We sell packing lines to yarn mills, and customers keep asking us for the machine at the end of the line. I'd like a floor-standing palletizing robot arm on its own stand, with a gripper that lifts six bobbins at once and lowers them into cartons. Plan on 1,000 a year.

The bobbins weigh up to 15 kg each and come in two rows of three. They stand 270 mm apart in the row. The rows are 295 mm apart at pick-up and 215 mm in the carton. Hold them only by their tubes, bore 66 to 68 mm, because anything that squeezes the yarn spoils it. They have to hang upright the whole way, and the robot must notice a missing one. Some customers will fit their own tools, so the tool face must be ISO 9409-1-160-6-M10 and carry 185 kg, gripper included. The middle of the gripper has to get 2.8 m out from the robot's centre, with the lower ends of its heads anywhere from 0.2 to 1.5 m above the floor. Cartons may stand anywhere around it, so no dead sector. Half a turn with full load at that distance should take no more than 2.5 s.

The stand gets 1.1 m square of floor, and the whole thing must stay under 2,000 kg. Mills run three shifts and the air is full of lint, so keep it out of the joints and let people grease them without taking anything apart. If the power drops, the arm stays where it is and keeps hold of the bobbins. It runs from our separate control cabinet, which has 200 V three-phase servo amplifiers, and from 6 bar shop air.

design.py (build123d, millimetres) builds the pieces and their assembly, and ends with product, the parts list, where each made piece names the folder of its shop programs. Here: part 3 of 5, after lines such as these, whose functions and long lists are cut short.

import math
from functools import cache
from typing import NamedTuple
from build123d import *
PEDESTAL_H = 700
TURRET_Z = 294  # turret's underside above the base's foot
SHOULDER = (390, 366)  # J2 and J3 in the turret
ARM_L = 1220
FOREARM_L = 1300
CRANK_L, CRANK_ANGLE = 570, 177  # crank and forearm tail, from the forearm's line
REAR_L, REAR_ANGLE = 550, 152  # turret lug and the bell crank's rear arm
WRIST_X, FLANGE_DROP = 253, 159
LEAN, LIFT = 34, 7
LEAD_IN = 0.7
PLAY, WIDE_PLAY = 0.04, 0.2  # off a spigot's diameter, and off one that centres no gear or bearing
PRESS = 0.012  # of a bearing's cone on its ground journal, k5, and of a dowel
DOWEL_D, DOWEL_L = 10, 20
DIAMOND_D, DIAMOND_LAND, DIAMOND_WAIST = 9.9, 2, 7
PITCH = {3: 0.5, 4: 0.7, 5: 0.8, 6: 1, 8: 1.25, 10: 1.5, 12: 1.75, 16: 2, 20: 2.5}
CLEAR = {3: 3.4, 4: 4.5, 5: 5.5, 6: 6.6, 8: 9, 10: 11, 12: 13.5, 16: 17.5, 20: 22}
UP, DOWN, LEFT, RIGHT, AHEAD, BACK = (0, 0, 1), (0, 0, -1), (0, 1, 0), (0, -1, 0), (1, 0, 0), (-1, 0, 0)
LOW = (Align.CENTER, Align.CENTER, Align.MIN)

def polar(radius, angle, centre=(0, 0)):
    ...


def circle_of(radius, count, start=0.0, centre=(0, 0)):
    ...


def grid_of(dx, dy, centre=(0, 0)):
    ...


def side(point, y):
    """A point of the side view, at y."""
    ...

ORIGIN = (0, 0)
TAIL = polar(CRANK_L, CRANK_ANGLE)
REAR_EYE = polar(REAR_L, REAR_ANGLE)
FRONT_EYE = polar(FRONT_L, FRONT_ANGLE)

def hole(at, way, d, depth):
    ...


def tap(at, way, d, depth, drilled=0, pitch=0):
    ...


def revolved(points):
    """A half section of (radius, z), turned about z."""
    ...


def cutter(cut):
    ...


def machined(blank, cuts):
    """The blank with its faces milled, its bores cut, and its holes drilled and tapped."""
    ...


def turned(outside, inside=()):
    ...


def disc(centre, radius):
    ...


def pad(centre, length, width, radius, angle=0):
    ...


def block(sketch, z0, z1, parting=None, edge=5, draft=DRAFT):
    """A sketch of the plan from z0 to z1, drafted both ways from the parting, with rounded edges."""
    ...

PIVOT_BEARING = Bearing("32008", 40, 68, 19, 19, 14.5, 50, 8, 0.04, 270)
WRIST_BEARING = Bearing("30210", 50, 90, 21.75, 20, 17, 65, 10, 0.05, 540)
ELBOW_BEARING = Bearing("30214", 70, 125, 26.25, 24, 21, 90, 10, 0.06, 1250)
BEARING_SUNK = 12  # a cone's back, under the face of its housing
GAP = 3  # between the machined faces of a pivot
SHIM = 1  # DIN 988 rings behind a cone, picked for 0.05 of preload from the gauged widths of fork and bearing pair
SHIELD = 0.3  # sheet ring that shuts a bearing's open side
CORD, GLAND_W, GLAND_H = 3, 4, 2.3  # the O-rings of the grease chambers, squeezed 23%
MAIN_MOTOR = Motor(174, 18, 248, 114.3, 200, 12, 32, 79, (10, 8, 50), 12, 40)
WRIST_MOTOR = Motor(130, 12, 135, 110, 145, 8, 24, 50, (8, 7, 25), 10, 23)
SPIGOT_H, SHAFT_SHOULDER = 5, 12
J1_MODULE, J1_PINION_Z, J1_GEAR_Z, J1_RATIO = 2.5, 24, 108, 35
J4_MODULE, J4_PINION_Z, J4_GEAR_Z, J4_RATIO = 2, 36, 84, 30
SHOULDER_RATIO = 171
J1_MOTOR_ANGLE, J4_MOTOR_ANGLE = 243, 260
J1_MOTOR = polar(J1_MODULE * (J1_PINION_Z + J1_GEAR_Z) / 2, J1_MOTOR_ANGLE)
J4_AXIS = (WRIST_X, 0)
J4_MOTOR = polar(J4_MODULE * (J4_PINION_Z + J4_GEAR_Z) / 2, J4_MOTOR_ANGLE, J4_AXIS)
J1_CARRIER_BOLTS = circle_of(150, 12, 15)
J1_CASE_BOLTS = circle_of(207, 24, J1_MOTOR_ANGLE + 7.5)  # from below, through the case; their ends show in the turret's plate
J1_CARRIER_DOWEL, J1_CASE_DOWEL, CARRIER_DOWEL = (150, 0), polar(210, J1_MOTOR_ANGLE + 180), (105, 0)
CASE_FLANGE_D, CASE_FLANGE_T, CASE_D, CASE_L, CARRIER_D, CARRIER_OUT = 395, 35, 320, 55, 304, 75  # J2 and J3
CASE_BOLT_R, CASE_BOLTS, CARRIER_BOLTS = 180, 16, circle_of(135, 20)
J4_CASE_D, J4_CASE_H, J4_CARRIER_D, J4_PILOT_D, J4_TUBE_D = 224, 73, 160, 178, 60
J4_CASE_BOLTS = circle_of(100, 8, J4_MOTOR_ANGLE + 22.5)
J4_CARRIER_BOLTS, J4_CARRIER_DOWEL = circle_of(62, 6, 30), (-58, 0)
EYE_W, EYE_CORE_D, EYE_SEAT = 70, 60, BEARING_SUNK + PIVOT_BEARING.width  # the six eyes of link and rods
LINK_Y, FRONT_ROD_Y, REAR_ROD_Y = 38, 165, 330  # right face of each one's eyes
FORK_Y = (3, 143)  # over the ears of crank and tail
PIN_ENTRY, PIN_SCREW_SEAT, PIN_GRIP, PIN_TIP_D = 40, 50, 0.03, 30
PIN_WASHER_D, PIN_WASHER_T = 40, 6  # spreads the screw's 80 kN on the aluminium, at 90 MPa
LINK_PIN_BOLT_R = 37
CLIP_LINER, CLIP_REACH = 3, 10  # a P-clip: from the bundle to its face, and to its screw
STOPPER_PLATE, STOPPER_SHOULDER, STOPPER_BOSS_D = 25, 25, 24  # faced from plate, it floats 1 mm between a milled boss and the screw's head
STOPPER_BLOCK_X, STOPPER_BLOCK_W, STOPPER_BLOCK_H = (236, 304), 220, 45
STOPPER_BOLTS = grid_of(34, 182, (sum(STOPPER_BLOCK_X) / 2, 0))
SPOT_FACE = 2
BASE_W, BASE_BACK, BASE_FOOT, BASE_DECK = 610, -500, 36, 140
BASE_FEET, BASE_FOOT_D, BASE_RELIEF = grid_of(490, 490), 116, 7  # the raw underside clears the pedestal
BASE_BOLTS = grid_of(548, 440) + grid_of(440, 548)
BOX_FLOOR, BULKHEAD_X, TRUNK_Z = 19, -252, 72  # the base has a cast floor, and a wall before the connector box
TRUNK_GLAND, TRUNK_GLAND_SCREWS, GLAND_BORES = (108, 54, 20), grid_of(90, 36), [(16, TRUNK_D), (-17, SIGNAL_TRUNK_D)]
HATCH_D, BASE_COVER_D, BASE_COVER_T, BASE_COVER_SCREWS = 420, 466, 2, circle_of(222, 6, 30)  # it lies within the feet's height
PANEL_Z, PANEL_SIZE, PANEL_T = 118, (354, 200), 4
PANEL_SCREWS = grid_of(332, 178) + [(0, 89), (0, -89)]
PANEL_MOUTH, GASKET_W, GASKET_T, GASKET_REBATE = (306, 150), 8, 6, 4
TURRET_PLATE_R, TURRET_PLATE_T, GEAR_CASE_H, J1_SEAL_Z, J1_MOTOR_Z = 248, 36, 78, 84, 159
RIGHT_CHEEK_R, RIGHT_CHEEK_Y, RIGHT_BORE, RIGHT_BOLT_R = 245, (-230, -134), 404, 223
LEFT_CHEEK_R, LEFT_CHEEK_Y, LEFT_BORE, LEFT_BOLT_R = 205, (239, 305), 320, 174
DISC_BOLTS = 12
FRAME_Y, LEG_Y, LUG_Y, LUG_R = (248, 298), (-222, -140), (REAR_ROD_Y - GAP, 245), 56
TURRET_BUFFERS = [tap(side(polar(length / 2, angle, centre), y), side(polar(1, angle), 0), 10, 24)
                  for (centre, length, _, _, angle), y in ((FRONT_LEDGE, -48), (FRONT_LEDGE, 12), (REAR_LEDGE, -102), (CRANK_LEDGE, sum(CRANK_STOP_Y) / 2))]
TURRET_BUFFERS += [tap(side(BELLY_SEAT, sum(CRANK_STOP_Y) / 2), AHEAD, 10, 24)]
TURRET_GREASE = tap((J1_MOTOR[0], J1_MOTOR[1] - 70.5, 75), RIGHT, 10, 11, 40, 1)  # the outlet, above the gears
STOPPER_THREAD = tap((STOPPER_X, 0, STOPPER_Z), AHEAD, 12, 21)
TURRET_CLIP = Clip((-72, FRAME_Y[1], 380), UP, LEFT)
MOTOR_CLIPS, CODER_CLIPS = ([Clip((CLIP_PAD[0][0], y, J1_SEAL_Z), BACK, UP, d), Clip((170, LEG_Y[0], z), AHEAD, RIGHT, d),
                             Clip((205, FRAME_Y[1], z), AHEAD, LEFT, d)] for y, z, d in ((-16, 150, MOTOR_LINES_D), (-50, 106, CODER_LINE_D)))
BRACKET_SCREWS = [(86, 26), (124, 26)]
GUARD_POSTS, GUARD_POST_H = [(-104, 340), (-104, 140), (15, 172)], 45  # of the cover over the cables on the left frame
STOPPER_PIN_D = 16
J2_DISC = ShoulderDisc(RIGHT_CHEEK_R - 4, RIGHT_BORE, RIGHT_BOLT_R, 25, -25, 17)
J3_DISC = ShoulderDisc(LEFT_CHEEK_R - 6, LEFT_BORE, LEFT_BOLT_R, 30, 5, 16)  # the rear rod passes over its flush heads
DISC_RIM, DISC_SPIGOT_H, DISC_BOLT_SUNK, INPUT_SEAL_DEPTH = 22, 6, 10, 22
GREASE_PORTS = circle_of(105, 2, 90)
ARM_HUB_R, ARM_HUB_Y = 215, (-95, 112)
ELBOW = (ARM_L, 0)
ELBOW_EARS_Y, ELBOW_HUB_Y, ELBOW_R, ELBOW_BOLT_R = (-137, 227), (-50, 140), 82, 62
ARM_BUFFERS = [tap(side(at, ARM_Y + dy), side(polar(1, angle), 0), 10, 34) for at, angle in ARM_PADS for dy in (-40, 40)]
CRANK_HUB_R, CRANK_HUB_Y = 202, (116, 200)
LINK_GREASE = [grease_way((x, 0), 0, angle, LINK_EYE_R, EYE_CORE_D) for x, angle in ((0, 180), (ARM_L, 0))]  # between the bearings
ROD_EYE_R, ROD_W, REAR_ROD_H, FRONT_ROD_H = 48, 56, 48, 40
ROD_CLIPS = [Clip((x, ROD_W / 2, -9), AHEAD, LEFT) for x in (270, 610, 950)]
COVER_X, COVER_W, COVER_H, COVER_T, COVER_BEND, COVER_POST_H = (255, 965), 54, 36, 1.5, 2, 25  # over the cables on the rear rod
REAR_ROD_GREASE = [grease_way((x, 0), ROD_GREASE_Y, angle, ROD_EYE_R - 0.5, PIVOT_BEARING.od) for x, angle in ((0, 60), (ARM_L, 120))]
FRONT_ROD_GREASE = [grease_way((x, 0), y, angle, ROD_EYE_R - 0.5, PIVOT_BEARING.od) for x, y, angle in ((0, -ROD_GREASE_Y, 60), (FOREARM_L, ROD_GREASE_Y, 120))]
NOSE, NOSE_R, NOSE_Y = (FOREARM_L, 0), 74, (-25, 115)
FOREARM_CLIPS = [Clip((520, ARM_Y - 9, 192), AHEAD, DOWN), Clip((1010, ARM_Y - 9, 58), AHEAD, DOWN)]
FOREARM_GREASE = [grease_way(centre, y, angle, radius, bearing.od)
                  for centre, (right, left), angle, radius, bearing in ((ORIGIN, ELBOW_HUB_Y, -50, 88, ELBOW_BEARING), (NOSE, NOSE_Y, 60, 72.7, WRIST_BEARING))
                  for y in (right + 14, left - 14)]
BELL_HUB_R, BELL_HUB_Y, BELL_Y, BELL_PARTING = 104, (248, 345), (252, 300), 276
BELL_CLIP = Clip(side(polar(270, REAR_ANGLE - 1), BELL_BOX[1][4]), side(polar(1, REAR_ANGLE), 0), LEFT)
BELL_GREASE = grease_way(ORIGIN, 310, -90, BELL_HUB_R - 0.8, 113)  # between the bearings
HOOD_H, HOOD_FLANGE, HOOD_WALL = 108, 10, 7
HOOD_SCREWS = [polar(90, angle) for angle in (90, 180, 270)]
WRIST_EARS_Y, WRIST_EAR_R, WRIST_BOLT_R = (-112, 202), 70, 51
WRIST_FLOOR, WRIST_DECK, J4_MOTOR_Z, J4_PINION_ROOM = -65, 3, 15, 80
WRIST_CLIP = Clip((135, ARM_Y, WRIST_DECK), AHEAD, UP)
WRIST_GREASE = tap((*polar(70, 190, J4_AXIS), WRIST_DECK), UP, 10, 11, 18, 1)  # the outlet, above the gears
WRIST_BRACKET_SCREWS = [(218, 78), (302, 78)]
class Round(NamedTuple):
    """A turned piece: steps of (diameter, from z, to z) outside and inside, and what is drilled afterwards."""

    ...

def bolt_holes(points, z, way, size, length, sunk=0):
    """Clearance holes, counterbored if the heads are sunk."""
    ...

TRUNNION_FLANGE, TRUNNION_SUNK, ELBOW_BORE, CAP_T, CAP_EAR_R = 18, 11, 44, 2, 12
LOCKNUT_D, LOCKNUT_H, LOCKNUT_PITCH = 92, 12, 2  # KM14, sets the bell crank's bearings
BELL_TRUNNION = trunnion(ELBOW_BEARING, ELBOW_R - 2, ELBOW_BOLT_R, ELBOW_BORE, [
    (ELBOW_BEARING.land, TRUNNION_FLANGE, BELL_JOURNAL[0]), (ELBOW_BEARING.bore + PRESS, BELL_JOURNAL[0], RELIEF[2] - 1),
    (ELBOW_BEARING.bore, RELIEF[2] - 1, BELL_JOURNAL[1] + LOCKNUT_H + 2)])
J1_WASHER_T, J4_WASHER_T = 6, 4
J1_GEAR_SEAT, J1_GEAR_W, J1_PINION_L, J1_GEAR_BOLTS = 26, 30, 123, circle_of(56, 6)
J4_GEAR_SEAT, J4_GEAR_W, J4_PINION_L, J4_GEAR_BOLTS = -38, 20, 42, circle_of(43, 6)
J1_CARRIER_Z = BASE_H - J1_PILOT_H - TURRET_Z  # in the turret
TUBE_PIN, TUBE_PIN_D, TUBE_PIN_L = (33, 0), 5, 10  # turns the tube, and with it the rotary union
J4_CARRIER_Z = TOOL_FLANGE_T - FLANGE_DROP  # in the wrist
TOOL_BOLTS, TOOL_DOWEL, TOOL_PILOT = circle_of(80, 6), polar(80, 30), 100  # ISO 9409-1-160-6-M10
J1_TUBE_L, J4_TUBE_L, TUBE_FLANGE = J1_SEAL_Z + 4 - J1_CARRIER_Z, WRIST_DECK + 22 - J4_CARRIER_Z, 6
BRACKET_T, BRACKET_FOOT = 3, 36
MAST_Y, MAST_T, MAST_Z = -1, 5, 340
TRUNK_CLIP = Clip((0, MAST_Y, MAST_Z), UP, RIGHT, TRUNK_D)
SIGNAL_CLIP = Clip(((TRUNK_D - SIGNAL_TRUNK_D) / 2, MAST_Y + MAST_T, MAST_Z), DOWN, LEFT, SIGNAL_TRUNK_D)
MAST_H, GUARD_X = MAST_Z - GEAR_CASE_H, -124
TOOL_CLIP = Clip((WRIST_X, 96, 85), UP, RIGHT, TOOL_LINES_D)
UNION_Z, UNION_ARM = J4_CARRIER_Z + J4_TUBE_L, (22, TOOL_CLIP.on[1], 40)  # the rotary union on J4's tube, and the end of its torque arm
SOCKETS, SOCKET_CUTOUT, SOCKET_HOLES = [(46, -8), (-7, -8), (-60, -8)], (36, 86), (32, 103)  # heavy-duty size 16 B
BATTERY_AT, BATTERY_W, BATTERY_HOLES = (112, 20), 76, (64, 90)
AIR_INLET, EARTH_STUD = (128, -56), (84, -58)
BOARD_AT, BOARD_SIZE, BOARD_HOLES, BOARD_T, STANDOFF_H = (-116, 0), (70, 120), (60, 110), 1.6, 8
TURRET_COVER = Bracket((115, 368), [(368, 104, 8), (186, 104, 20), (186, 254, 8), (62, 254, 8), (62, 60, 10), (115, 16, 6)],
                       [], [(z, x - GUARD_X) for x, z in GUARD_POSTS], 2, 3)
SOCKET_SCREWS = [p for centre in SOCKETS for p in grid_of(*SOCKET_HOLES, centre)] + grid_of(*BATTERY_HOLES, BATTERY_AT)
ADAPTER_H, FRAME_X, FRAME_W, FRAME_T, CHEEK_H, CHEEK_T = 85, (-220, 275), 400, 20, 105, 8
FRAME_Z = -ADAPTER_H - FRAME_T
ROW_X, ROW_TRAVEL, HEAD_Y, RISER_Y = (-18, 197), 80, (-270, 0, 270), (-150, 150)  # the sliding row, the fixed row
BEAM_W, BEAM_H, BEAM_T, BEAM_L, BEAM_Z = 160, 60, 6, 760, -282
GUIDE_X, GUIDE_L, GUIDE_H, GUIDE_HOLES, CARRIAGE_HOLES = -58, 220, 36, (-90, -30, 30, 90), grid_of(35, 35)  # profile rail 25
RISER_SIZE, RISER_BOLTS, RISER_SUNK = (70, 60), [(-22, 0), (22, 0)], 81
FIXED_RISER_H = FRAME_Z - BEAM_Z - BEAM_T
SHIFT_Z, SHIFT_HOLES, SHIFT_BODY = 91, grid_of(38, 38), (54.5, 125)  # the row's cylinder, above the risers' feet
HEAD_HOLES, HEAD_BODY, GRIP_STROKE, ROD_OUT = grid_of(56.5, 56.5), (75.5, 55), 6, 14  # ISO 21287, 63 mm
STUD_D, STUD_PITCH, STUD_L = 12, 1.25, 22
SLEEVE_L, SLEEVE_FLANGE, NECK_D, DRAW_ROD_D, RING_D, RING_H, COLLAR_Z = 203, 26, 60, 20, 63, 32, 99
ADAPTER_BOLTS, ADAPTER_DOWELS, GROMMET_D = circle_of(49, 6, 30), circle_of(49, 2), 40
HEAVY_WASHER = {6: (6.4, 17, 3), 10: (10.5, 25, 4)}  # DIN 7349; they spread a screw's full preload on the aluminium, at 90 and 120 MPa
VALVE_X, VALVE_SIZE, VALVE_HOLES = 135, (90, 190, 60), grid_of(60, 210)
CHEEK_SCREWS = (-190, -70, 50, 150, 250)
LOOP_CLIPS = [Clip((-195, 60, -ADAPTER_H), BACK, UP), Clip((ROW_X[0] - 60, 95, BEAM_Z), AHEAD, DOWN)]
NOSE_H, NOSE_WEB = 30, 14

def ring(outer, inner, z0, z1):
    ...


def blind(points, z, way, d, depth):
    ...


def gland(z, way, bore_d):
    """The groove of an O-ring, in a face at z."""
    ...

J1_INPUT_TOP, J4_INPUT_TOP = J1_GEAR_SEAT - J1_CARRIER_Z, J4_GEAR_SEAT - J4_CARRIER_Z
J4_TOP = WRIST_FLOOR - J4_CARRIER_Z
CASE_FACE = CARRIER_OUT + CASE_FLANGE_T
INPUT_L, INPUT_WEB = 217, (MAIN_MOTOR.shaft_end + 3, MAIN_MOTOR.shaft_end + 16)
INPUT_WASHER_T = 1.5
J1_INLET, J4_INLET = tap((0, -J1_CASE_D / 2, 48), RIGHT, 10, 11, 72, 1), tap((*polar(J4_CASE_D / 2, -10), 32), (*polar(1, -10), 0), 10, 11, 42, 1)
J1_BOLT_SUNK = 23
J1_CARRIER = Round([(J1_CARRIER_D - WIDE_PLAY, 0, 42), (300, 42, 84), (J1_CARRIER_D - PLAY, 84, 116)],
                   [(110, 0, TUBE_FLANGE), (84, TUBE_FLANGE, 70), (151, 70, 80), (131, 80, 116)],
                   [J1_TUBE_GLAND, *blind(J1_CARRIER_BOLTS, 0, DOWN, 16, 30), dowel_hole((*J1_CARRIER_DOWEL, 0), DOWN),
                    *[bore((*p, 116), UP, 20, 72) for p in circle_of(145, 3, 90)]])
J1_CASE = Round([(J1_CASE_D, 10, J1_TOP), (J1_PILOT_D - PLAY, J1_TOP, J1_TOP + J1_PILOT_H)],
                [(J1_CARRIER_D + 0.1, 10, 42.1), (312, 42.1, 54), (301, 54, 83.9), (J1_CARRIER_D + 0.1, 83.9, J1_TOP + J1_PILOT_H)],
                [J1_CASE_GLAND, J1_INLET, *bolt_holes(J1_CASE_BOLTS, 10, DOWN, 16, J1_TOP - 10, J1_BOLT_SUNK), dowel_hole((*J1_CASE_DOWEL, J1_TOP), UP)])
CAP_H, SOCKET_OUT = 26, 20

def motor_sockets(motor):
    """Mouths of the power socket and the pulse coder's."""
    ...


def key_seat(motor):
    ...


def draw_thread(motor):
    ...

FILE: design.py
def motor_rotor(motor):
    journal, magnets = motor.shaft + 8, (motor.flange + 12.1, 0.7 * motor.length - 0.1)
    with BuildPart() as rotor:
        add(turned([(motor.shaft - 0.02, -motor.shaft_end, -SHAFT_SHOULDER), (journal, -SHAFT_SHOULDER, magnets[0]), (0.55 * motor.square - 2, *magnets),
                    (journal, magnets[1], motor.length - 1), (12, motor.length - 1, motor.length + 16)]))
        with BuildSketch(key_seat(motor)):
            SlotOverall(motor.key[2], motor.key[0])
        extrude(amount=motor.key[1], mode=Mode.SUBTRACT)
        add(cutter(draw_thread(motor)), mode=Mode.SUBTRACT)
    return rotor.part


def motor_brake(motor):
    return ring(0.75 * motor.square, motor.shaft + 8.4, 0.76 * motor.length, motor.length - 6)


def motor_coder(motor):
    return ring(64, 12.2, motor.length, motor.length + 20)


def motor_cap(motor):
    flat = motor.square / 2 - 6
    with BuildPart() as cap:
        with BuildSketch(Plane.XY.offset(motor.length)) as plan:
            RegularPolygon(flat, 8, major_radius=False, rotation=22.5)
            fillet(plan.vertices(), 14)
        extrude(amount=CAP_H)
        fillet(cap.faces().sort_by(Axis.Z)[-1].edges(), 4)
        add(block(disc(ORIGIN, 0.6 * flat), motor.length + CAP_H, motor.length + CAP_H + 16, edge=5, draft=8))
        add(block(pad((flat / 2 - 2, motor_sockets(motor)[1][1] / 2), flat - 8, 34, 8), motor.length + CAP_H, motor.length + CAP_H + 10, edge=3, draft=8))
        with Locations((0, 0, motor.length)):
            Cylinder(flat - 6, CAP_H - 4, align=LOW, mode=Mode.SUBTRACT)
        with Locations(Plane(motor_sockets(motor)[1], z_dir=BACK)):
            Cylinder(7, SOCKET_OUT, align=LOW)
    return cap.part


def shaft_key(motor):
    width, height, length = motor.key
    with BuildPart() as key:
        with BuildSketch():
            SlotOverall(length, width)
        extrude(amount=height)
        chamfer(key.faces().sort_by(Axis.Z)[0].edges() + key.faces().sort_by(Axis.Z)[-1].edges(), 0.5 if width > 8 else 0.3)
    return key.part


def motor_gland(motor):
    return gland(-SPIGOT_H, UP, int(motor.spigot) - 2 * CORD)


# ---------------------------------------------------------------- bought: standard parts
def o_ring(groove):
    with BuildPart() as cord:
        with Locations(groove.place(-GLAND_H / 2)):
            Torus((groove.d - GLAND_W) / 2, CORD / 2)
    return cord.part


def flat_ring(inner, outer, thickness):
    return revolved([(inner / 2, 0), (outer / 2, 0), (outer / 2, thickness), (inner / 2, thickness)])


SHIM_D = {40: 50, 50: 62, 70: 90}  # DIN 988


def shim(bearing):
    return flat_ring(bearing.bore + 0.4, SHIM_D[bearing.bore] - 0.2, SHIM)


def inner_shield(bearing):
    """Clamped under the cup; its lip runs on the cone."""
    lip, rim, front = bearing.bore / 2 + 4, bearing.od / 2 - 0.2, bearing.width - bearing.cone - 0.03
    return revolved([(lip, -SHIELD), (rim, -SHIELD), (rim, 0), (lip + SHIELD, 0), (lip + SHIELD, front), (lip, front)])


def outer_shield(bearing):
    """Clamped on the cone; its lip runs on the cup."""
    r, lip, back, front = bearing.bore / 2 + 0.1, bearing.od / 2 - 2.5, bearing.width, bearing.cup + 0.03
    return revolved([(r, back), (lip - SHIELD, back), (lip - SHIELD, front), (lip, front), (lip, back + SHIELD), (r, back + SHIELD)])


def raceway(bearing, z):
    return bearing.bore / 2 + 0.31 * (bearing.od - bearing.bore) + z / 4


def bearing_cup(bearing):
    """The cup's back lies on z = 0, the cone's at the bearing's width."""
    r = bearing.od / 2
    return revolved([(raceway(bearing, 0), 0), (r - 1, 0), (r, 1), (r, bearing.cup), (raceway(bearing, bearing.cup), bearing.cup)])


def bearing_cone(bearing):
    r, rib, front, back = bearing.bore / 2, 0.2 * (bearing.od - bearing.bore), bearing.width - bearing.cone, bearing.width
    rollers = [(raceway(bearing, z) - 0.03, z) for z in (front + 1.5, bearing.cup)]
    return revolved([(r, front), (r + 0.7 * rib, front), (r + 0.7 * rib, front + 2.5), *rollers,
                     (r + rib, back - 1.5), (r + rib, back), (r + 1, back), (r, back - 1)])


def lip_seal(shaft, od, width):
    r, big = shaft / 2, od / 2
    return revolved([(r + 2, 0), (big, 0), (big, width), (big - 2, width), (big - 2, 2),
                     (r + 3, 2), (r + 3, width - 1), (r + 1, width - 1), (r, width - 2), (r, width - 3)])


def bearing_seal(bearing):
    return lip_seal(bearing.land, bearing.od, bearing.seal)


def make_end_cover():
    r, h = (PIVOT_BEARING.od + 0.3) / 2, PIVOT_BEARING.seal  # its rubber coat has the press allowance of DIN 3760
    return revolved([(0, 0), (r, 0), (r, h), (r - 2, h), (r - 2, 2), (0, 2)])


def make_locknut():
    with BuildPart() as nut:
        add(ring(LOCKNUT_D, ELBOW_BEARING.bore, 0, LOCKNUT_H))
        with PolarLocations(LOCKNUT_D / 2, 4):
            Box(7, 8, LOCKNUT_H, align=LOW, mode=Mode.SUBTRACT)
    return nut.part


HEAD_D = {3: 5.5, 4: 7, 5: 8.5, 6: 10, 8: 13, 10: 16, 12: 18, 16: 24, 20: 30}
SOCKET_AF = {3: 2.5, 4: 3, 5: 4, 6: 5, 8: 6, 10: 8, 12: 10, 16: 14, 20: 17}
BUFFER_D, BUFFER_H, BUFFER_STUD = 50, 26, 20
DOWEL = Round([(DOWEL_D + PRESS, -DOWEL_L / 2, DOWEL_L / 2)])
DRIVE_PIN = Round([(TUBE_PIN_D + PRESS, -TUBE_PIN_L / 2, TUBE_PIN_L / 2)])


def with_socket(points, top, across, depth):
    with BuildPart() as screw:
        add(revolved(points))
        with BuildSketch(Plane.XY.offset(top)):
            RegularPolygon(across / 2, 6, major_radius=False)
        extrude(amount=-depth, mode=Mode.SUBTRACT)
    return screw.part


@cache
def cap_screw(d, length):
    r, head = d / 2, HEAD_D[d] / 2
    return with_socket([(0, -length), (r, -length), (r, 0), (head, 0), (head, 0.9 * d), (head - 0.1 * d, d), (0, d)], d, SOCKET_AF[d], 0.55 * d)


def make_cap_screw():
    return with_socket([(0, -10), (2.5, -10), (2.5, 0), (4.75, 0), (4.75, 0.5), (3.7, 1.8), (2, 2.75), (0, 2.75)], 2.75, 3, 1.6)


def set_screw(d, length):
    return with_socket([(0, -length), (d / 2 - PITCH[d], -length), (d / 2, PITCH[d] - length), (d / 2, 0), (0, 0)], 0, d / 2, d / 2)


def make_diamond_pin():
    """Its round shank lies under z = 0, and the two lands of its head toward y."""
    corners = [(DIAMOND_LAND / 2, -DIAMOND_D / 2), (DIAMOND_WAIST / 2, 0), (DIAMOND_LAND / 2, DIAMOND_D / 2)]
    with BuildPart() as pin:
        add(turned([(DOWEL_D + PRESS, -DOWEL_L / 2, 0)]))
        add(turned([(DIAMOND_D, -LEAD_IN, DOWEL_L / 2)]))
        with BuildSketch():
            Circle(DOWEL_D)
            Polygon(*corners, *[(-x, -y) for x, y in corners], align=None, mode=Mode.SUBTRACT)
        extrude(amount=DOWEL_L / 2, mode=Mode.SUBTRACT)
    return pin.part

def make_stopper_pin():
    r, head = STOPPER_PIN_D / 2, STOPPER_SHOULDER
    return with_socket([(0, -18), (6, -18), (6, -4), (4.8, -4), (4.8, 0), (r, 0), (r, head), (12, head), (12, head + 10), (0, head + 10)], head + 10, 8, 6)


def cable_bush(bore_d):
    """Its bell mouth stands outside z = 0."""
    r = bore_d / 2 + 0.03
    with BuildPart() as bush:
        with BuildSketch(Plane.XZ) as half:
            Polygon((r - 3, -40), (r, -40), (r, 0), (r + 7, 0), (r + 7, 8), (r - 3, 8), align=None)
            fillet(half.vertices().group_by(Axis.X)[0].sort_by(Axis.Y)[-1], 7)
            fillet(half.vertices().group_by(Axis.Y)[0], 1)
        revolve(axis=Axis.Z)
    return bush.part


def make_grease_valve():
    """Its taper thread leaves the hexagon 1 mm off the face."""
    with BuildPart() as valve:
        add(revolved([(0, -8), (4.4, -8), (5, -7.4), (5, 1), (4, 2), (4, 12), (3, 13), (0, 13)]))
        with BuildSketch(Plane.XY.offset(1)):
            RegularPolygon(5.5, 6, major_radius=False)
        extrude(amount=5)
        with Locations((0, 0, -8)):
            Cylinder(2, 12, align=LOW, mode=Mode.SUBTRACT)
    return valve.part


def grease_nipple(d):
    with BuildPart() as nipple:
        add(revolved([(0, -5.5), (d / 2 - 0.6, -5.5), (d / 2, -4.9), (d / 2, 0), (2.9, 3), (2.45, 4.4), (2.45, 5.8),
                      (3.25, 6.8), (3.25, 7.9), (1.6, 10.5), (1, 10.5), (1, 10), (0, 10)]))
        with BuildSketch():
            RegularPolygon(d / 2 + 0.5, 6, major_radius=False, rotation=30)
        extrude(amount=3)
        with Locations((0, 0, 9.6)):
            Sphere(0.9)  # the ball that closes it
        with Locations((0, 0, -5.5)):
            Cylinder(1.25, 8.5, align=LOW, mode=Mode.SUBTRACT)
    return nipple.part


def make_buffer_plate():
    return revolved([(0, -BUFFER_STUD), (5, -BUFFER_STUD), (5, 0), (BUFFER_D / 2, 0), (BUFFER_D / 2, 2.5), (0, 2.5)])


def make_buffer():
    return revolved([(0, 2.5), (BUFFER_D / 2, 2.5), (BUFFER_D / 2, BUFFER_H - 3), (BUFFER_D / 2 - 3, BUFFER_H), (0, BUFFER_H)])


def p_clip(d):
    middle, reach = d / 2 + CLIP_LINER, d / 2 + CLIP_REACH
    with BuildPart() as clip:
        with BuildSketch(Plane.XZ):
            Rectangle(reach + 8, 2, align=Align.MIN)
            with Locations((0, middle)):
                Circle(middle - 0.2)
                Circle(d / 2, mode=Mode.SUBTRACT)
        extrude(amount=7.5, both=True)
        with Locations((reach, 0)):
            Hole(3.2)
    return clip.part


# ---------------------------------------------------------------- bought: on the connector panel
SOCKET_FLANGE, SOCKET_BEHIND, BATTERY_BEHIND, BULKHEAD_BEHIND = 4, 18, 50, 22
MODULE_W, MODULE_PINS = 14.6, {70: (2, 1, 6), 40: (4, 1, 4), 16: (3, 2, 2.5), 10: (6, 2, 1.6)}  # by a contact's amps: contacts across and along, their size
SOCKET_MODULES = [(70, 70, 70, 70), (70, 70, 70, 16), (40, 16, 10, 10)]


def panel_socket(modules):
    with BuildPart() as socket:
        with BuildSketch():
            RectangleRounded(43, 113, 4)
            with Locations(*grid_of(*SOCKET_HOLES)):
                Circle(CLEAR[4] / 2, mode=Mode.SUBTRACT)
        extrude(amount=SOCKET_FLANGE)
        extrude(pad(ORIGIN, 43, 93, 4), amount=28)
        extrude(pad(ORIGIN, SOCKET_CUTOUT[0] - 1, SOCKET_CUTOUT[1] - 1, 2), amount=-SOCKET_BEHIND)
        with Locations((0, 0, 14)):
            Box(35, 84, 14, align=LOW, mode=Mode.SUBTRACT)
            for k, amps in enumerate(modules):
                across, along, pin = MODULE_PINS[amps]
                with Locations((0, MODULE_W * (k - 1.5))), GridLocations(28 / across, MODULE_W / along, across, along):
                    Box(pin, pin, 10, align=LOW)
    return socket.part


def make_battery_case():
    with BuildPart() as case:
        with BuildSketch():
            RectangleRounded(BATTERY_W + 8, BATTERY_HOLES[1] + 12, 5)
            with Locations(*grid_of(*BATTERY_HOLES)):
                Circle(CLEAR[4] / 2, mode=Mode.SUBTRACT)
        extrude(amount=SOCKET_FLANGE)
        add(block(pad(ORIGIN, BATTERY_W + 2, BATTERY_W + 2, 12), SOCKET_FLANGE, 26, edge=3))
        extrude(pad(ORIGIN, BATTERY_W - 1, BATTERY_W - 1, 12), amount=-BATTERY_BEHIND)
    return case.part


def make_air_bulkhead():
    return turned([(16, -BULKHEAD_BEHIND, 0), (22, 0, 6), (15, 6, 18)], [(6, -BULKHEAD_BEHIND, 18)])


def hexagon(across, height, bore_d):
    with BuildPart() as nut:
        with BuildSketch():
            RegularPolygon(across / 2, 6, major_radius=False)
            Circle(bore_d / 2, mode=Mode.SUBTRACT)
        extrude(amount=height)
    return nut.part


def make_nyloc_nut():
    with BuildPart() as nut:
        add(hexagon(10, 5.2, 6))
        add(revolved([(3, 5.2), (4.7, 5.2), (4, 7), (3, 7)]))
    return nut.part


def standoff(d, across, height, stud):
    with BuildPart() as post:
        add(hexagon(across, height, d))
        with Locations((0, 0, -stud)):
            Cylinder(d / 2, stud + height - 2 * d, align=LOW)
    return post.part


def make_panel_gasket():
    """Drawn at its free thickness: the panel squeezes it by a third."""
    with BuildPart() as gasket:
        with BuildSketch():
            RectangleRounded(*[size + 2 * GASKET_W - 1 for size in PANEL_MOUTH], 10 + GASKET_W)
            RectangleRounded(*[size + 1 for size in PANEL_MOUTH], 11, mode=Mode.SUBTRACT)
        extrude(amount=GASKET_T)
    return gasket.part


def make_trunk_gland():
    width, height, thickness = TRUNK_GLAND
    with BuildPart() as frame:
        extrude(pad(ORIGIN, width, height, 9), amount=thickness)
        for x, d in GLAND_BORES:
            with Locations((x, 0)):
                Hole(d / 2)
        with Locations(*TRUNK_GLAND_SCREWS):
            Hole(CLEAR[6] / 2)
    return frame.part


# ---------------------------------------------------------------- bought: rotary union, z = 0 on the end of J4's tube
# It takes the tool's air and its five electric ways through J4, so that nothing is twisted
UNION_D, UNION_H, UNION_COLLAR_D = 56, 62, 76
UNION_INLETS, UNION_OUTLETS = [[(x, 0, z) for x in (-12, 12)] for z in (UNION_H + 16, -16)]  # air, signal
UNION_SCREWS = [tap((*polar(UNION_COLLAR_D / 2, angle), -8), (*polar(1, angle), 0), 6, 9, 10) for angle in (0, 180)]
UNION_ARM_THREAD = tap(UNION_ARM, LEFT, 6, 9, 10)


def make_union_rotor():
    with BuildPart() as rotor:
        add(turned([(UNION_COLLAR_D, -16, 6), (30, 6, 20), (40, 20, 50)]))
        with Locations((0, 0, -16)):
            Cylinder((J4_TUBE_D + PLAY) / 2, 16, align=LOW, mode=Mode.SUBTRACT)
        with Locations(*UNION_OUTLETS):
            Cylinder(6.5, 17, align=LOW)
    return machined(rotor.part, UNION_SCREWS)


def make_union_stator():
    x, y, z = UNION_ARM
    with BuildPart() as stator:
        add(turned([(UNION_D, 8, UNION_H)]))
        with Locations((x, y, z)):
            Box(14, y, 1.5, align=(Align.CENTER, Align.MAX, Align.CENTER))
            Box(14, 8, 14, align=(Align.CENTER, Align.MAX, Align.CENTER))
        add(turned([(30.06, 7, 19.9), (41, 19.9, 50.1)]), mode=Mode.SUBTRACT)
        with Locations(*[Plane(p, z_dir=DOWN) for p in UNION_INLETS]):
            Cylinder(6.5, 17, align=LOW)
    return machined(stator.part, [UNION_ARM_THREAD])


# ---------------------------------------------------------------- bought: on the gripper
FITTING_OUT, PORT_IN = 16, 8.2
HEAD_PORT = (HEAD_BODY[0] / 2 + FITTING_OUT, 0, HEAD_BODY[1] - PORT_IN)
SHIFT_PORTS = [(SHIFT_BODY[0] / 2 + FITTING_OUT, 0, z) for z in (PORT_IN, SHIFT_BODY[1] - PORT_IN)]
SWITCH_SIZE = (6, 5, 24)  # it lies in a slot of its cylinder
HEAD_SENSOR = (HEAD_BODY[0] / 2, -18, 27 + GRIP_STROKE / 2)  # beside the piston at half its stroke
ROD_FLATS = 13  # for a spanner, while the draw rod is screwed on
SHIFT_SWITCHES = [(SHIFT_BODY[0] / 2, 11, z) for z in (28, SHIFT_BODY[1] - 28)]
SHIFT_REACH = ROW_X[1] - ROW_X[0] - RISER_SIZE[0]
VALVE_OUTLETS = [(way * (VALVE_SIZE[0] / 2 + FITTING_OUT), y, 18)
                 for way, y in [(-1, 56), (-1, 71), (-1, 86), (1, -40), (1, 0), (1, 40), (1, -82), (-1, -82)]]
VALVE_INPUTS = [(x, y, 36) for (x, _, _), y in zip(VALVE_OUTLETS, (59, 73, 87, -22, 18, 58, -64, -74))]  # M8 sockets of the cylinders' switches
VALVE_INLETS = [(0, y, -FITTING_OUT) for y in (-18, 18)]  # air, signal
VALVES = len(ROW_X) * len(HEAD_Y) + 1  # one a head, and one for the row
SHIFT_THREADS = blind(SHIFT_HOLES, 0, DOWN, 6, 12)
SHIFT_ROD = Round([(39.9, 15, 30), (12, 30, SHIFT_REACH)], [], blind([ORIGIN], SHIFT_REACH, UP, 8, 14))
GROMMET_BORES = [(-7, 8), (8, 5.4)]  # y and diameter, for the hose and the cable
CARRIAGE_THREADS = blind(CARRIAGE_HOLES, GUIDE_H, UP, 6, 8)


def air_cylinder(size, room, rod_d, ports, switch, holes):
    """z = 0 is the rear face; room: the piston's diameter, from z, to z."""
    width, length = size
    with BuildPart() as body:
        extrude(pad(ORIGIN, width, width, 7), amount=length)
        with Locations((0, 0, room[1])):
            Cylinder(room[0] / 2, room[2] - room[1], align=LOW, mode=Mode.SUBTRACT)
            Cylinder(rod_d / 2 + 0.03, length, align=LOW, mode=Mode.SUBTRACT)
        with Locations(switch[:2]):
            Box(2 * SWITCH_SIZE[0], SWITCH_SIZE[1], length, align=LOW, mode=Mode.SUBTRACT)
        with Locations(*[Plane(port, z_dir=BACK) for port in ports]):
            Cylinder(6, FITTING_OUT + 1, align=LOW)
    return machined(body.part, holes)


def make_head_cylinder():
    return air_cylinder(HEAD_BODY, (63, 20, 34 + GRIP_STROKE), 16, [HEAD_PORT], HEAD_SENSOR,
                        [hole((*p, 0), DOWN, 6.8, HEAD_BODY[1] + 1) for p in HEAD_HOLES])


def make_head_piston():
    end = HEAD_BODY[1] + ROD_OUT
    with BuildPart() as piston:
        add(turned([(62.9, 20 + GRIP_STROKE, 34 + GRIP_STROKE), (16, 34 + GRIP_STROKE, end), (STUD_D, end, end + STUD_L)]))
        with Locations((0, 0, end - 7)), GridLocations(0, ROD_FLATS + 4, 1, 2):
            Box(16, 4, 8, align=LOW, mode=Mode.SUBTRACT)
    return piston.part


def make_row_cylinder():
    return air_cylinder(SHIFT_BODY, (40, 15, 30 + ROW_TRAVEL), 12, SHIFT_PORTS, SHIFT_SWITCHES[0], SHIFT_THREADS)


def make_tool_grommet():
    plug = turned([(GROMMET_D + 0.6, 0, FRAME_T), (GROMMET_D + 8, FRAME_T, FRAME_T + 4)])
    return machined(plug, [hole((0, y, 0), DOWN, d, FRAME_T + 5) for y, d in GROMMET_BORES])


def make_cylinder_switch():
    with BuildPart() as switch:
        Box(*SWITCH_SIZE, align=(Align.MAX, Align.CENTER, Align.CENTER))
    return switch.part


def rail_section(play=0.0):
    half = [(11.5, 0), (11.5, 9), (8.5, 12), (8.5, 15), (11.5, 18), (11.5, 22 + play)]
    with BuildSketch(Plane.YZ) as profile:
        Polygon(*[(y + play, z) for y, z in half], *[(-y - play, z) for y, z in half[::-1]], align=None)
    return profile.sketch


def make_guide_rail():
    with BuildPart() as rail:
        extrude(rail_section(), amount=GUIDE_L / 2, both=True)
    return machined(rail.part, bolt_holes([(x, 0) for x in GUIDE_HOLES], 22, UP, 6, 22, 9))


def make_carriage():
    with BuildPart() as carriage:
        with Locations((0, 0, 5.5)):
            Box(84, 48, GUIDE_H - 5.5, align=LOW)
        extrude(rail_section(0.03), amount=42, both=True, mode=Mode.SUBTRACT)
    return machined(carriage.part, CARRIAGE_THREADS)


def make_valve_terminal():
    length, width, height = VALVE_SIZE
    with BuildPart() as terminal:
        Box(length, width + 40, 8, align=LOW)
        Box(length, width, height / 2, align=LOW)
        with GridLocations(0, width / VALVES, 1, VALVES):
            Box(length - 6, width / VALVES - 2, height, align=LOW)
        with Locations(*[Plane(p, z_dir=(-p[0], 0, 0)) for p in VALVE_OUTLETS + VALVE_INPUTS], *[Plane(p, z_dir=UP) for p in VALVE_INLETS]):
            Cylinder(6.5, FITTING_OUT + 4, align=LOW)
        with Locations(*VALVE_HOLES):
            Hole(CLEAR[6] / 2)
    return terminal.part


# ---------------------------------------------------------------- where the links stand
AT_BASE = Pos(0, 0, PEDESTAL_H)
AT_TURRET = AT_BASE * Pos(0, 0, TURRET_Z)
AT_SHOULDER = AT_TURRET * Pos(side(SHOULDER, 0))
LEANED, LIFTED = Rot(0, LEAN - 90, 0), Rot(0, -LIFT, 0)
AT_ARM, AT_CRANK = AT_SHOULDER * LEANED, AT_SHOULDER * LIFTED
AT_BELL = AT_SHOULDER * Pos(side(polar(ARM_L, 90 - LEAN), 0))
AT_FOREARM = AT_BELL * LIFTED
AT_WRIST = AT_BELL * Pos(side(polar(FOREARM_L, LIFT), 0))
AT_LINK = AT_SHOULDER * Pos(side(polar(CRANK_L, CRANK_ANGLE + LIFT), LINK_Y + EYE_W / 2)) * LEANED
AT_REAR_ROD = AT_SHOULDER * Pos(side(REAR_EYE, REAR_ROD_Y + EYE_W / 2)) * LEANED
AT_FRONT_ROD = AT_BELL * Pos(side(FRONT_EYE, FRONT_ROD_Y + EYE_W / 2)) * LIFTED
TO_RIGHT, TO_LEFT, FLIP = Rot(90, 0, 0), Rot(-90, 0, 0), Rot(180, 0, 0)  # where a piece's z points
AT_J2_DISC = AT_SHOULDER * Pos(0, RIGHT_CHEEK_Y[0], 0) * TO_RIGHT
AT_J3_DISC = AT_SHOULDER * Pos(0, LEFT_CHEEK_Y[1], 0) * TO_LEFT * Rot(0, 0, 180)
AT_HOOD = AT_BELL * Rot(0, -REAR_ANGLE, 0) * Pos(0, BELL_HUB_Y[1], 0) * TO_LEFT
AT_J1 = AT_TURRET * Pos(0, 0, J1_CARRIER_Z)
AT_J4 = AT_WRIST * Pos(*J4_AXIS, J4_CARRIER_Z)
AT_TOOL = AT_WRIST * Pos(*J4_AXIS, -FLANGE_DROP)
AT_PANEL = AT_BASE * Plane((BASE_BACK, 0, PANEL_Z), x_dir=RIGHT, z_dir=BACK).location
ON_PANEL = AT_PANEL * Pos(0, 0, PANEL_T)
AT_BOARD = AT_PANEL * Pos(*BOARD_AT, -STANDOFF_H) * FLIP * Rot(0, 0, 180)
AT_DISCS = [(AT_J2_DISC, J2_DISC), (AT_J3_DISC, J3_DISC)]
AT_CARRIERS = [at * Pos(0, 0, size.carrier) * FLIP for at, size in AT_DISCS]
AT_CASES = [AT_ARM * Pos(0, ARM_HUB_Y[0] - CASE_FACE, 0) * TO_LEFT, AT_CRANK * Pos(0, CRANK_HUB_Y[1] + CASE_FACE, 0) * TO_RIGHT]
AT_J1_INPUT, AT_J4_INPUT = AT_J1 * Rot(0, 0, J1_MOTOR_ANGLE), AT_J4 * Rot(0, 0, J4_MOTOR_ANGLE)
AT_MOTORS = [AT_TURRET * Pos(*J1_MOTOR, J1_MOTOR_Z) * Rot(0, 0, 180), *[at * Pos(0, 0, size.top) * Rot(0, 0, -90) for at, size in AT_DISCS]]
AT_ROTORS = [AT_MOTORS[0] * Rot(0, 0, J1_MOTOR_ANGLE + 180 / J1_PINION_Z), *AT_MOTORS[1:]]
AT_J4_MOTOR = AT_WRIST * Pos(*J4_MOTOR, J4_MOTOR_Z)
AT_J4_ROTOR = AT_J4_MOTOR * Rot(0, 0, J4_MOTOR_ANGLE + 180 + 180 / J4_PINION_Z)
AT_J1_PINION = AT_ROTORS[0] * Pos(0, 0, -SHAFT_SHOULDER - J1_PINION_L)
AT_J4_PINION = AT_J4_ROTOR * Pos(0, 0, -SHAFT_SHOULDER - J4_PINION_L)


def on_faces(link, centre, ys):
    """On the right and the left face of a boss, z outward."""
    return [link * Pos(side(centre, y)) * turn for y, turn in zip(ys, (TO_RIGHT, TO_LEFT))]


def spots(at, points, z=0.0, turn=Location()):
    return [at * Pos(*p, z) * turn for p in points]


def sunk(places, depth, turn=Location()):
    return [at * Pos(0, 0, -depth) * turn for at in places]


def radial(at, point, z=0.0):
    """At a point of the plan, with x away from the axis."""
    return at * Plane((*point, z), x_dir=(*point, 0), z_dir=UP).location


def eye_faces(link, x):
    return on_faces(link, (x, 0), (-EYE_W / 2, EYE_W / 2))


# Each eye: its face toward the boss that carries it, then its far face
EYES = [eye_faces(AT_LINK, 0), eye_faces(AT_LINK, ARM_L), eye_faces(AT_REAR_ROD, 0), eye_faces(AT_REAR_ROD, ARM_L),
        eye_faces(AT_FRONT_ROD, 0)[::-1], eye_faces(AT_FRONT_ROD, FOREARM_L)]
EYE_BODIES = [("link", "crank"), ("link", "forearm"), ("rear rod", "turret"), ("rear rod", "bell crank"), ("front rod", "bell crank"), ("front rod", "wrist")]
AT_PIVOT_BEARINGS = sunk([at for eye in EYES for at in eye], EYE_SEAT)
AT_PIVOT_SEALS = sunk([near for near, _ in EYES] + [far for _, far in EYES[:2]], 1 + PIVOT_BEARING.seal)  # lips outward, to let old grease out
AT_ROD_PINS = sunk([near for near, _ in EYES[2:]], -GAP, FLIP)
AT_LINK_PINS = [link * Pos(side(TAIL, FORK_Y[1])) * TO_LEFT for link in (AT_CRANK, AT_FOREARM)]
ELBOW_EARS, ELBOW_HUB = on_faces(AT_ARM, ELBOW, ELBOW_EARS_Y), on_faces(AT_FOREARM, ORIGIN, ELBOW_HUB_Y)
WRIST_EARS, WRIST_HUB = on_faces(AT_WRIST, ORIGIN, WRIST_EARS_Y), on_faces(AT_FOREARM, NOSE, NOSE_Y)
BELL_HUB = on_faces(AT_BELL, ORIGIN, BELL_HUB_Y)
AT_ELBOW_BEARINGS = sunk([*ELBOW_HUB, BELL_HUB[0]], BEARING_SUNK + ELBOW_BEARING.width) + sunk(BELL_HUB[1:], ELBOW_BEARING.width)
AT_WRIST_BEARINGS = sunk(WRIST_HUB, BEARING_SUNK + WRIST_BEARING.width)
AT_CAP_SCREWS = [p for ears, r in ((ELBOW_EARS[:1], ELBOW_BOLT_R), (WRIST_EARS, WRIST_BOLT_R)) for at in ears
                 for p in spots(at, circle_of(r, 3, 90), TRUNNION_FLANGE + CAP_T)]
AT_BUFFERS = [AT_TURRET * cut.place() for cut in TURRET_BUFFERS] + [AT_ARM * cut.place() for cut in ARM_BUFFERS]
AT_NIPPLES, AT_VENTS = zip([AT_J1 * J1_INLET.place(), AT_TURRET * TURRET_GREASE.place()], *[spots(at, GREASE_PORTS, size.top) for at, size in AT_DISCS],
                           [AT_J4 * J4_INLET.place(), AT_WRIST * WRIST_GREASE.place()])
AT_PIVOT_NIPPLES = [link * cut.place() for link, cuts in ((AT_LINK, LINK_GREASE), (AT_REAR_ROD, REAR_ROD_GREASE), (AT_FRONT_ROD, FRONT_ROD_GREASE),
                                                          (AT_FOREARM, FOREARM_GREASE), (AT_BELL, [BELL_GREASE])) for cut in cuts]
AT_DIAMOND_PINS = [radial(AT_J1, J1_CARRIER_DOWEL), radial(AT_TURRET, J1_CASE_DOWEL) * FLIP,
                   *[radial(at, p, z) * FLIP for at, size in AT_DISCS for p, z in ((CARRIER_DOWEL, size.carrier), ((size.bolt_r, 0), 0))],
                   radial(AT_J4, J4_CARRIER_DOWEL), radial(AT_TOOL, ADAPTER_DOWELS[1], -ADAPTER_H) * FLIP]
AT_STOPPER_PIN = AT_TURRET * Plane(STOPPER_THREAD.at, x_dir=LEFT, z_dir=AHEAD).location
AT_GLAND = AT_BASE * Plane((BULKHEAD_X, 0, TRUNK_Z), x_dir=RIGHT, z_dir=BACK).location
AT_COVER = AT_REAR_ROD * Pos(0, ROD_W / 2 + COVER_POST_H + COVER_T, 0) * TO_RIGHT
AT_BUSHES = [ELBOW_EARS[1] * Pos(0, 0, BELL_TRUNNION.outside[0][1]) * FLIP, ELBOW_EARS[1] * Pos(0, 0, BELL_TRUNNION.outside[-1][2])]
AT_TRUNK_BUSHES = [AT_J1 * FLIP, AT_J1 * Pos(0, 0, J1_TUBE_L)]
AT_BASE_COVER = AT_BASE * Pos(0, 0, BASE_RELIEF - BASE_COVER_T)
AT_GUARD_POSTS = [AT_TURRET * Pos(side(p, FRAME_Y[1])) * TO_LEFT for p in GUARD_POSTS]
AT_TURRET_COVER = AT_TURRET * Plane((GUARD_X, FRAME_Y[1] + GUARD_POST_H + TURRET_COVER.thickness, 0), x_dir=UP, z_dir=AHEAD).location
AT_UNION = AT_WRIST * Pos(*J4_AXIS, UNION_Z)
AT_HEADS = [AT_TOOL * Pos(x, y, BEAM_Z) * FLIP for x in ROW_X for y in HEAD_Y]
AT_SLEEVES = sunk(AT_HEADS, -HEAD_BODY[1])
AT_RISERS = [AT_TOOL * Pos(x, y, BEAM_Z + BEAM_T) for x in ROW_X for y in RISER_Y]
AT_GUIDES = [AT_TOOL * Pos(GUIDE_X, y, FRAME_Z) * FLIP for y in RISER_Y]
AT_SHIFT = AT_RISERS[2] * Plane((-RISER_SIZE[0] / 2, 0, SHIFT_Z), x_dir=RIGHT, z_dir=BACK).location
AT_VALVES = AT_TOOL * Pos(VALVE_X, 0, -ADAPTER_H)
AT_SWITCHES = [at * Pos(HEAD_SENSOR) for at in AT_HEADS] + [AT_SHIFT * Pos(p) for p in SHIFT_SWITCHES]
BRANCH_CLIPS = [(AT_TURRET, TURRET_CLIP), *[(AT_REAR_ROD, c) for c in ROD_CLIPS], (AT_BELL, BELL_CLIP),
                *[(AT_FOREARM, c) for c in FOREARM_CLIPS], (AT_WRIST, WRIST_CLIP), *[(AT_TOOL, c) for c in LOOP_CLIPS]]
CLIPS = [*BRANCH_CLIPS, *[(AT_TURRET, c) for c in MOTOR_CLIPS + CODER_CLIPS], (AT_WRIST, TOOL_CLIP)]
AT_NYLOC_NUTS = [AT_TURRET * SIGNAL_CLIP.screw() * Pos(0, 0, 2), *sunk([AT_WRIST * TOOL_CLIP.screw()], BRACKET_T, FLIP), *spots(ON_PANEL, [EARTH_STUD])]
AT_TOOL_WASHERS = spots(AT_TOOL, TOOL_BOLTS, -18, FLIP)
AT_FRAME_WASHERS = spots(AT_TOOL, ADAPTER_BOLTS, FRAME_Z, FLIP) + [p for at in AT_RISERS[2:] for p in spots(at, RISER_BOLTS, FIXED_RISER_H + FRAME_T)]
AT_BEAM_WASHERS = [p for at in AT_RISERS for p in spots(at, RISER_BOLTS, -BEAM_T, FLIP)]
AT_HEAD_WASHERS = [p for at in AT_HEADS for p in spots(at, HEAD_HOLES, -BEAM_T, FLIP)]


def on_washers(d, length, washers):
    return d, length, sunk(washers, -HEAVY_WASHER[d][2])


# Socket cap screws of class 12.9, tightened to torque on degreased faces and locked with medium threadlocker: thread, length and where each stands.
# A bare head on aluminium gets less, and presses with under 180 MPa: M6 7 N m, M8 17 N m, M10 30 N m.
SCREWS = {
    "Base bolt": (20, 60, spots(AT_BASE, BASE_BOLTS, BASE_FOOT - SPOT_FACE)),
    "J1 carrier bolt": (16, 55, spots(AT_BASE, J1_CARRIER_BOLTS, BASE_DECK + SPOT_FACE, FLIP)),
    "J1 gear screw": (8, 35, spots(AT_J1_INPUT, J1_GEAR_BOLTS, J1_INPUT_TOP + J1_GEAR_W - 9)),
    "Turret bolt": (16, 120, spots(AT_J1, J1_CASE_BOLTS, J1_CASE.outside[0][1] + J1_BOLT_SUNK, FLIP)),
    "Stopper bolt": (16, 50, spots(AT_TURRET, STOPPER_BOLTS, 17 - STOPPER_BLOCK_H, FLIP)),
    "Case bolt": (16, 40, [p for at in AT_CASES for p in spots(at, circle_of(CASE_BOLT_R, CASE_BOLTS), CARRIER_OUT + 17, FLIP)]),
    "J2 carrier bolt": (16, 60, spots(AT_J2_DISC, CARRIER_BOLTS, J2_DISC.top - J2_DISC.sunk)),
    "J3 carrier bolt": (16, 35, spots(AT_J3_DISC, CARRIER_BOLTS, J3_DISC.top - J3_DISC.sunk)),
    "Disc bolt": (12, 35, [p for at, size in AT_DISCS for p in spots(at, circle_of(size.bolt_r, DISC_BOLTS, 15), DISC_RIM - DISC_BOLT_SUNK)]),
    "Motor bolt": (12, 30, [p for at in AT_MOTORS for p in spots(at, circle_of(MAIN_MOTOR.bolt_circle / 2, 4, 45), MAIN_MOTOR.flange)]),
    "J1 draw bolt": (12, 80, sunk([AT_J1_PINION], J1_WASHER_T, FLIP)),  # 60 N m
    "Input draw bolt": (12, 35, sunk(AT_ROTORS[1:], INPUT_WEB[1] + INPUT_WASHER_T, FLIP)),
    "Trunnion bolt": (10, 25, [p for ears, r in ((ELBOW_EARS, ELBOW_BOLT_R), (WRIST_EARS, WRIST_BOLT_R)) for at in ears
                               for p in spots(at, circle_of(r, 6), TRUNNION_FLANGE - TRUNNION_SUNK)]),

    "Link pin screw": (8, 25, [p for at in AT_LINK_PINS for p in spots(at, circle_of(LINK_PIN_BOLT_R, 6), 10)]),
    "Rod pin bolt": (16, 40, sunk(AT_ROD_PINS, PIN_SCREW_SEAT + PIN_WASHER_T, FLIP)),  # 200 N m
    "Hood screw": (6, 20, spots(AT_HOOD, HOOD_SCREWS, HOOD_FLANGE)),
    "J4 case bolt": (10, 80, spots(AT_J4, J4_CASE_BOLTS, J4_TOP - J4_CASE_H + 11, FLIP)),
    "J4 gear screw": (6, 25, spots(AT_J4_INPUT, J4_GEAR_BOLTS, J4_INPUT_TOP + J4_GEAR_W - 7)),
    "J4 motor screw": (8, 25, spots(AT_J4_MOTOR, circle_of(WRIST_MOTOR.bolt_circle / 2, 4, 45), WRIST_MOTOR.flange)),
    "J4 draw bolt": (10, 25, sunk([AT_J4_PINION], J4_WASHER_T, FLIP)),  # 30 N m
    "Flange bolt": (10, 25, spots(AT_TOOL, J4_CARRIER_BOLTS, 11, FLIP)),
    "Bracket screw": (6, 10, spots(AT_WRIST, WRIST_BRACKET_SCREWS, WRIST_DECK + BRACKET_T) + [AT_UNION * UNION_ARM_THREAD.place(-BRACKET_T)]),
    "Mast screw": (6, 12, spots(AT_TURRET, BRACKET_SCREWS, GEAR_CASE_H + MAST_T)),
    "Trunk screw": (6, 20, [AT_TURRET * TRUNK_CLIP.screw() * Pos(0, 0, 2)]),
    "Guard screw": (6, 10, sunk(AT_GUARD_POSTS, -GUARD_POST_H - TURRET_COVER.thickness)),
    "Clip screw": (6, 12, [at * clip.screw() * Pos(0, 0, 2) for at, clip in CLIPS]),
    "Gland screw": (6, 30, spots(AT_GLAND, TRUNK_GLAND_SCREWS, TRUNK_GLAND[2])),
    "Panel screw": (6, 12, spots(ON_PANEL, PANEL_SCREWS)),
    "Socket screw": (4, 8, spots(ON_PANEL, SOCKET_SCREWS, SOCKET_FLANGE)),
    "Board screw": (3, 6, spots(AT_BOARD, grid_of(*BOARD_HOLES), BOARD_T)),
    "Earth screw": (6, 12, spots(AT_PANEL, [EARTH_STUD], -1, FLIP)),
    "Tool bolt": on_washers(10, 35, AT_TOOL_WASHERS),
    "Frame bolt": on_washers(10, 45, AT_FRAME_WASHERS),
    "Guide screw": (6, 25, [p for at in AT_GUIDES for p in spots(at, [(x, 0) for x in GUIDE_HOLES], 13)]),
    "Carriage screw": (6, 60, [p for at in AT_RISERS[:2] for p in spots(at, CARRIAGE_HOLES, RISER_SUNK, FLIP)]),
    "Beam bolt": on_washers(10, 30, AT_BEAM_WASHERS),
    "Row cylinder screw": (6, 80, spots(AT_SHIFT, SHIFT_HOLES, -RISER_SIZE[0], FLIP)),
    "Row rod screw": (8, 80, sunk([AT_SHIFT], -SHIFT_REACH - RISER_SIZE[0])),
    "Head screw": on_washers(6, 75, AT_HEAD_WASHERS),
    "Nose screw": (10, 30, sunk(AT_SLEEVES, -SLEEVE_L - RING_H - NOSE_WEB)),
    "Valve screw": (6, 20, spots(AT_VALVES, VALVE_HOLES, 8)),
    "Cheek screw": (8, 25, [AT_TOOL * Pos(x, s * (FRAME_W / 2 + CHEEK_T), FRAME_Z + FRAME_T / 2) * turn
                            for s, turn in ((-1, TO_RIGHT), (1, TO_LEFT)) for x in CHEEK_SCREWS]),
}


def screws(name):
    d, length, places = SCREWS[name]
    return [at * cap_screw(d, length) for at in places]


def placed(piece, places):
    return [at * piece for at in places]


# ---------------------------------------------------------------- pieces
IRON, ALLOY, STEEL, SHAFT_STEEL = "ductile iron", "aluminium A356", "mild steel S235", "alloy steel 42CrMo4"
GEAR_STEEL, BAR_ALLOY = "case-hardening steel 16MnCr5", "aluminium 6061-T6"
YELLOW, BLACK, GREY, RED = "#f2d411 paint", "#161618 paint", "#34363a paint", "#c0262c plastic"
MADE = [
    (STEEL, BLACK, ["Pedestal foot", "Pedestal leg", "Pedestal rail", "Pedestal top", "Elbow cap", "Wrist cap"]),
    (IRON, GREY, ["Base"]),
    (IRON, YELLOW, ["Turret", "J2 disc", "J3 disc", "Lower arm", "Crank", "Drive link"]),
    (ALLOY, YELLOW, ["Forearm", "Bell crank", "Hood", "Rear rod", "Front rod", "Wrist housing"]),
    (SHAFT_STEEL, "blackened steel", ["Elbow trunnion", "Bell trunnion", "Wrist trunnion", "Link pin", "Rod pin", "Pivot spacer"]),
    (GEAR_STEEL, "steel", ["J1 pinion", "J4 pinion", "J1 centre gear"]),
    (SHAFT_STEEL, "steel", ["J4 centre gear"]),
    ("steel C45", "blackened steel", ["J1 cable tube", "J4 cable tube", "Tool flange", "Draw rod"]),
    (STEEL, YELLOW, ["Trunk bracket", "Wrist bracket"]),
    (STEEL, "zinc steel", ["Connector panel"]),
    (BAR_ALLOY, "aluminium", ["Gripper plate", "Gripper cheek", "Sliding riser", "Fixed riser", "Row beam", "Head sleeve", "Head nose"]),
    (BAR_ALLOY, "black anodised aluminium", ["Gripper adapter"]),
    ("acetal (POM)", "black plastic", ["Head collar"]),
    ("FR4", "green", ["Coder board"]),
    (SHAFT_STEEL, "blackened steel", ["J1 pinion washer", "J4 pinion washer"]),
    (IRON, YELLOW, ["Stopper block"]),
    (STEEL, YELLOW, ["Stopper", "Cable cover", "Turret cover"]),
    (STEEL, GREY, ["Base cover"]),
    (SHAFT_STEEL, "blackened steel", ["Cone spacer"]),
]


def female(cuts):
    return [{"male": False, "d": c.d, "pitch": c.pitch, "from": c.at, "to": tuple(c.place(c.depth).position)} for c in cuts if c.kind == "tap"]


def thread(d, pitch, z0, z1, male=True):
    return [{"male": male, "d": d, "pitch": pitch, "from": (0, 0, z0), "to": (0, 0, z1)}]


def bought(name, material, finish, grams, threads=()):
    return {"bought": name, "material": material, "finish": finish, "grams": grams, **({"threads": threads} if threads else {})}


def o_ring_piece(groove):
    return bought(f"O-ring {groove.d - GLAND_W - CORD} x {CORD}, NBR", "rubber NBR", "black rubber", round(groove.d / 38))


def motor_pieces(prefix, name, motor, grams):
    width, height, length = motor.key
    return {
        f"{prefix} stator": bought(name, "steel", BLACK, grams[0]),
        f"{prefix} rotor": bought(name, "steel", "steel", grams[1], female([draw_thread(motor)])),
        f"{prefix} brake": bought(name, "steel", "zinc steel", grams[2]),
        f"{prefix} encoder": bought(name, "aluminium", "aluminium", 200),
        f"{prefix} cap": bought(name, "PBT-GF30", RED, grams[3]),
        f"{prefix} key": bought(f"parallel key DIN6885 A {width} x {height} x {length}, steel C45", "steel", "steel", round(width * height * length / 130)),
        f"{prefix} O-ring": o_ring_piece(motor_gland(motor)),
    }


def seal_piece(shaft, od, width, compound="nbr"):
    return bought(f"rotary shaft seal {shaft} x {od} x {width}, type A, {compound}", "rubber", "black rubber", round(od * width / 16))


def bearing_pieces(prefix, size):
    name = f"taper roller bearing {size.name}, {size.bore} x {size.od} x {size.width}"
    return {f"{prefix} bearing cup": bought(name, "bearing steel 100Cr6", "ground steel", round(size.grams / 3)),
            f"{prefix} bearing cone": bought(name, "bearing steel 100Cr6", "ground steel", round(2 * size.grams / 3)),
            f"{prefix} shim": bought(f"shim ring {size.bore} x {SHIM_D[size.bore]} x {SHIM}, steel, DIN 988", "steel", "steel", round(size.grams / 60)),
            f"{prefix} seal": seal_piece(size.land, size.od, size.seal)}


J1_REDUCER = f"hollow cycloidal reducer with main bearings, {J1_RATIO} to 1, 4900 N m"
SHOULDER_REDUCER = f"cycloidal reducer with main bearings, {SHOULDER_RATIO} to 1, 7000 N m"
J4_REDUCER = f"hollow cycloidal reducer with main bearings, {J4_RATIO} to 1, 490 N m"
HEAD_CYLINDER = f"compact air cylinder 63 x {GRIP_STROKE}, outside thread M12 x 1.25, single-acting, pulling, with push-in fitting"
ROW_CYLINDER = f"compact air cylinder 40 x {ROW_TRAVEL}, inside thread M8, double-acting, rod extended by 13, with one-way flow controls"
GUIDE = f"profile rail and carriage 25, standard, {GUIDE_L} long, 26.5 kN"
UNION = "rotary union with slip ring and torque arm: one air way for 8 mm hose, five ways of 2 A, 300 rpm"
BUFFER = f"rubber stop buffer {BUFFER_D} x {BUFFER_H}, M10 stud"
PIECES = {
    **{name: {"folder": name.lower().replace(" ", "_"), "material": material, "finish": finish} for material, finish, names in MADE for name in names},
    **{name: {"bought": f"ISO4762 M{d}x{length}", "finish": "blackened steel"} for name, (d, length, _) in SCREWS.items()},
    **motor_pieces("Motor", "AC servo motor 200 V 5.5 kW, 40 N m, 100 N m peak, 4000 rpm, with 50 N m brake, shaft seal and absolute encoder",
                   MAIN_MOTOR, (19000, 8000, 3500, 300)),
    **motor_pieces("J4 motor", "AC servo motor 200 V 2.5 kW, 8 N m, 24 N m peak, 4000 rpm, with 8 N m brake, shaft seal and absolute encoder",
                   WRIST_MOTOR, (5800, 2400, 1200, 180)),
    **bearing_pieces("Elbow", ELBOW_BEARING),
    **bearing_pieces("Wrist", WRIST_BEARING),
    **bearing_pieces("Pivot", PIVOT_BEARING),
    "J1 reducer carrier": bought(J1_REDUCER, "steel", "steel", 72000, female(J1_CARRIER.cuts)),
    "J1 reducer case": bought(J1_REDUCER, "steel", BLACK, 58000, female(J1_CASE.cuts)),
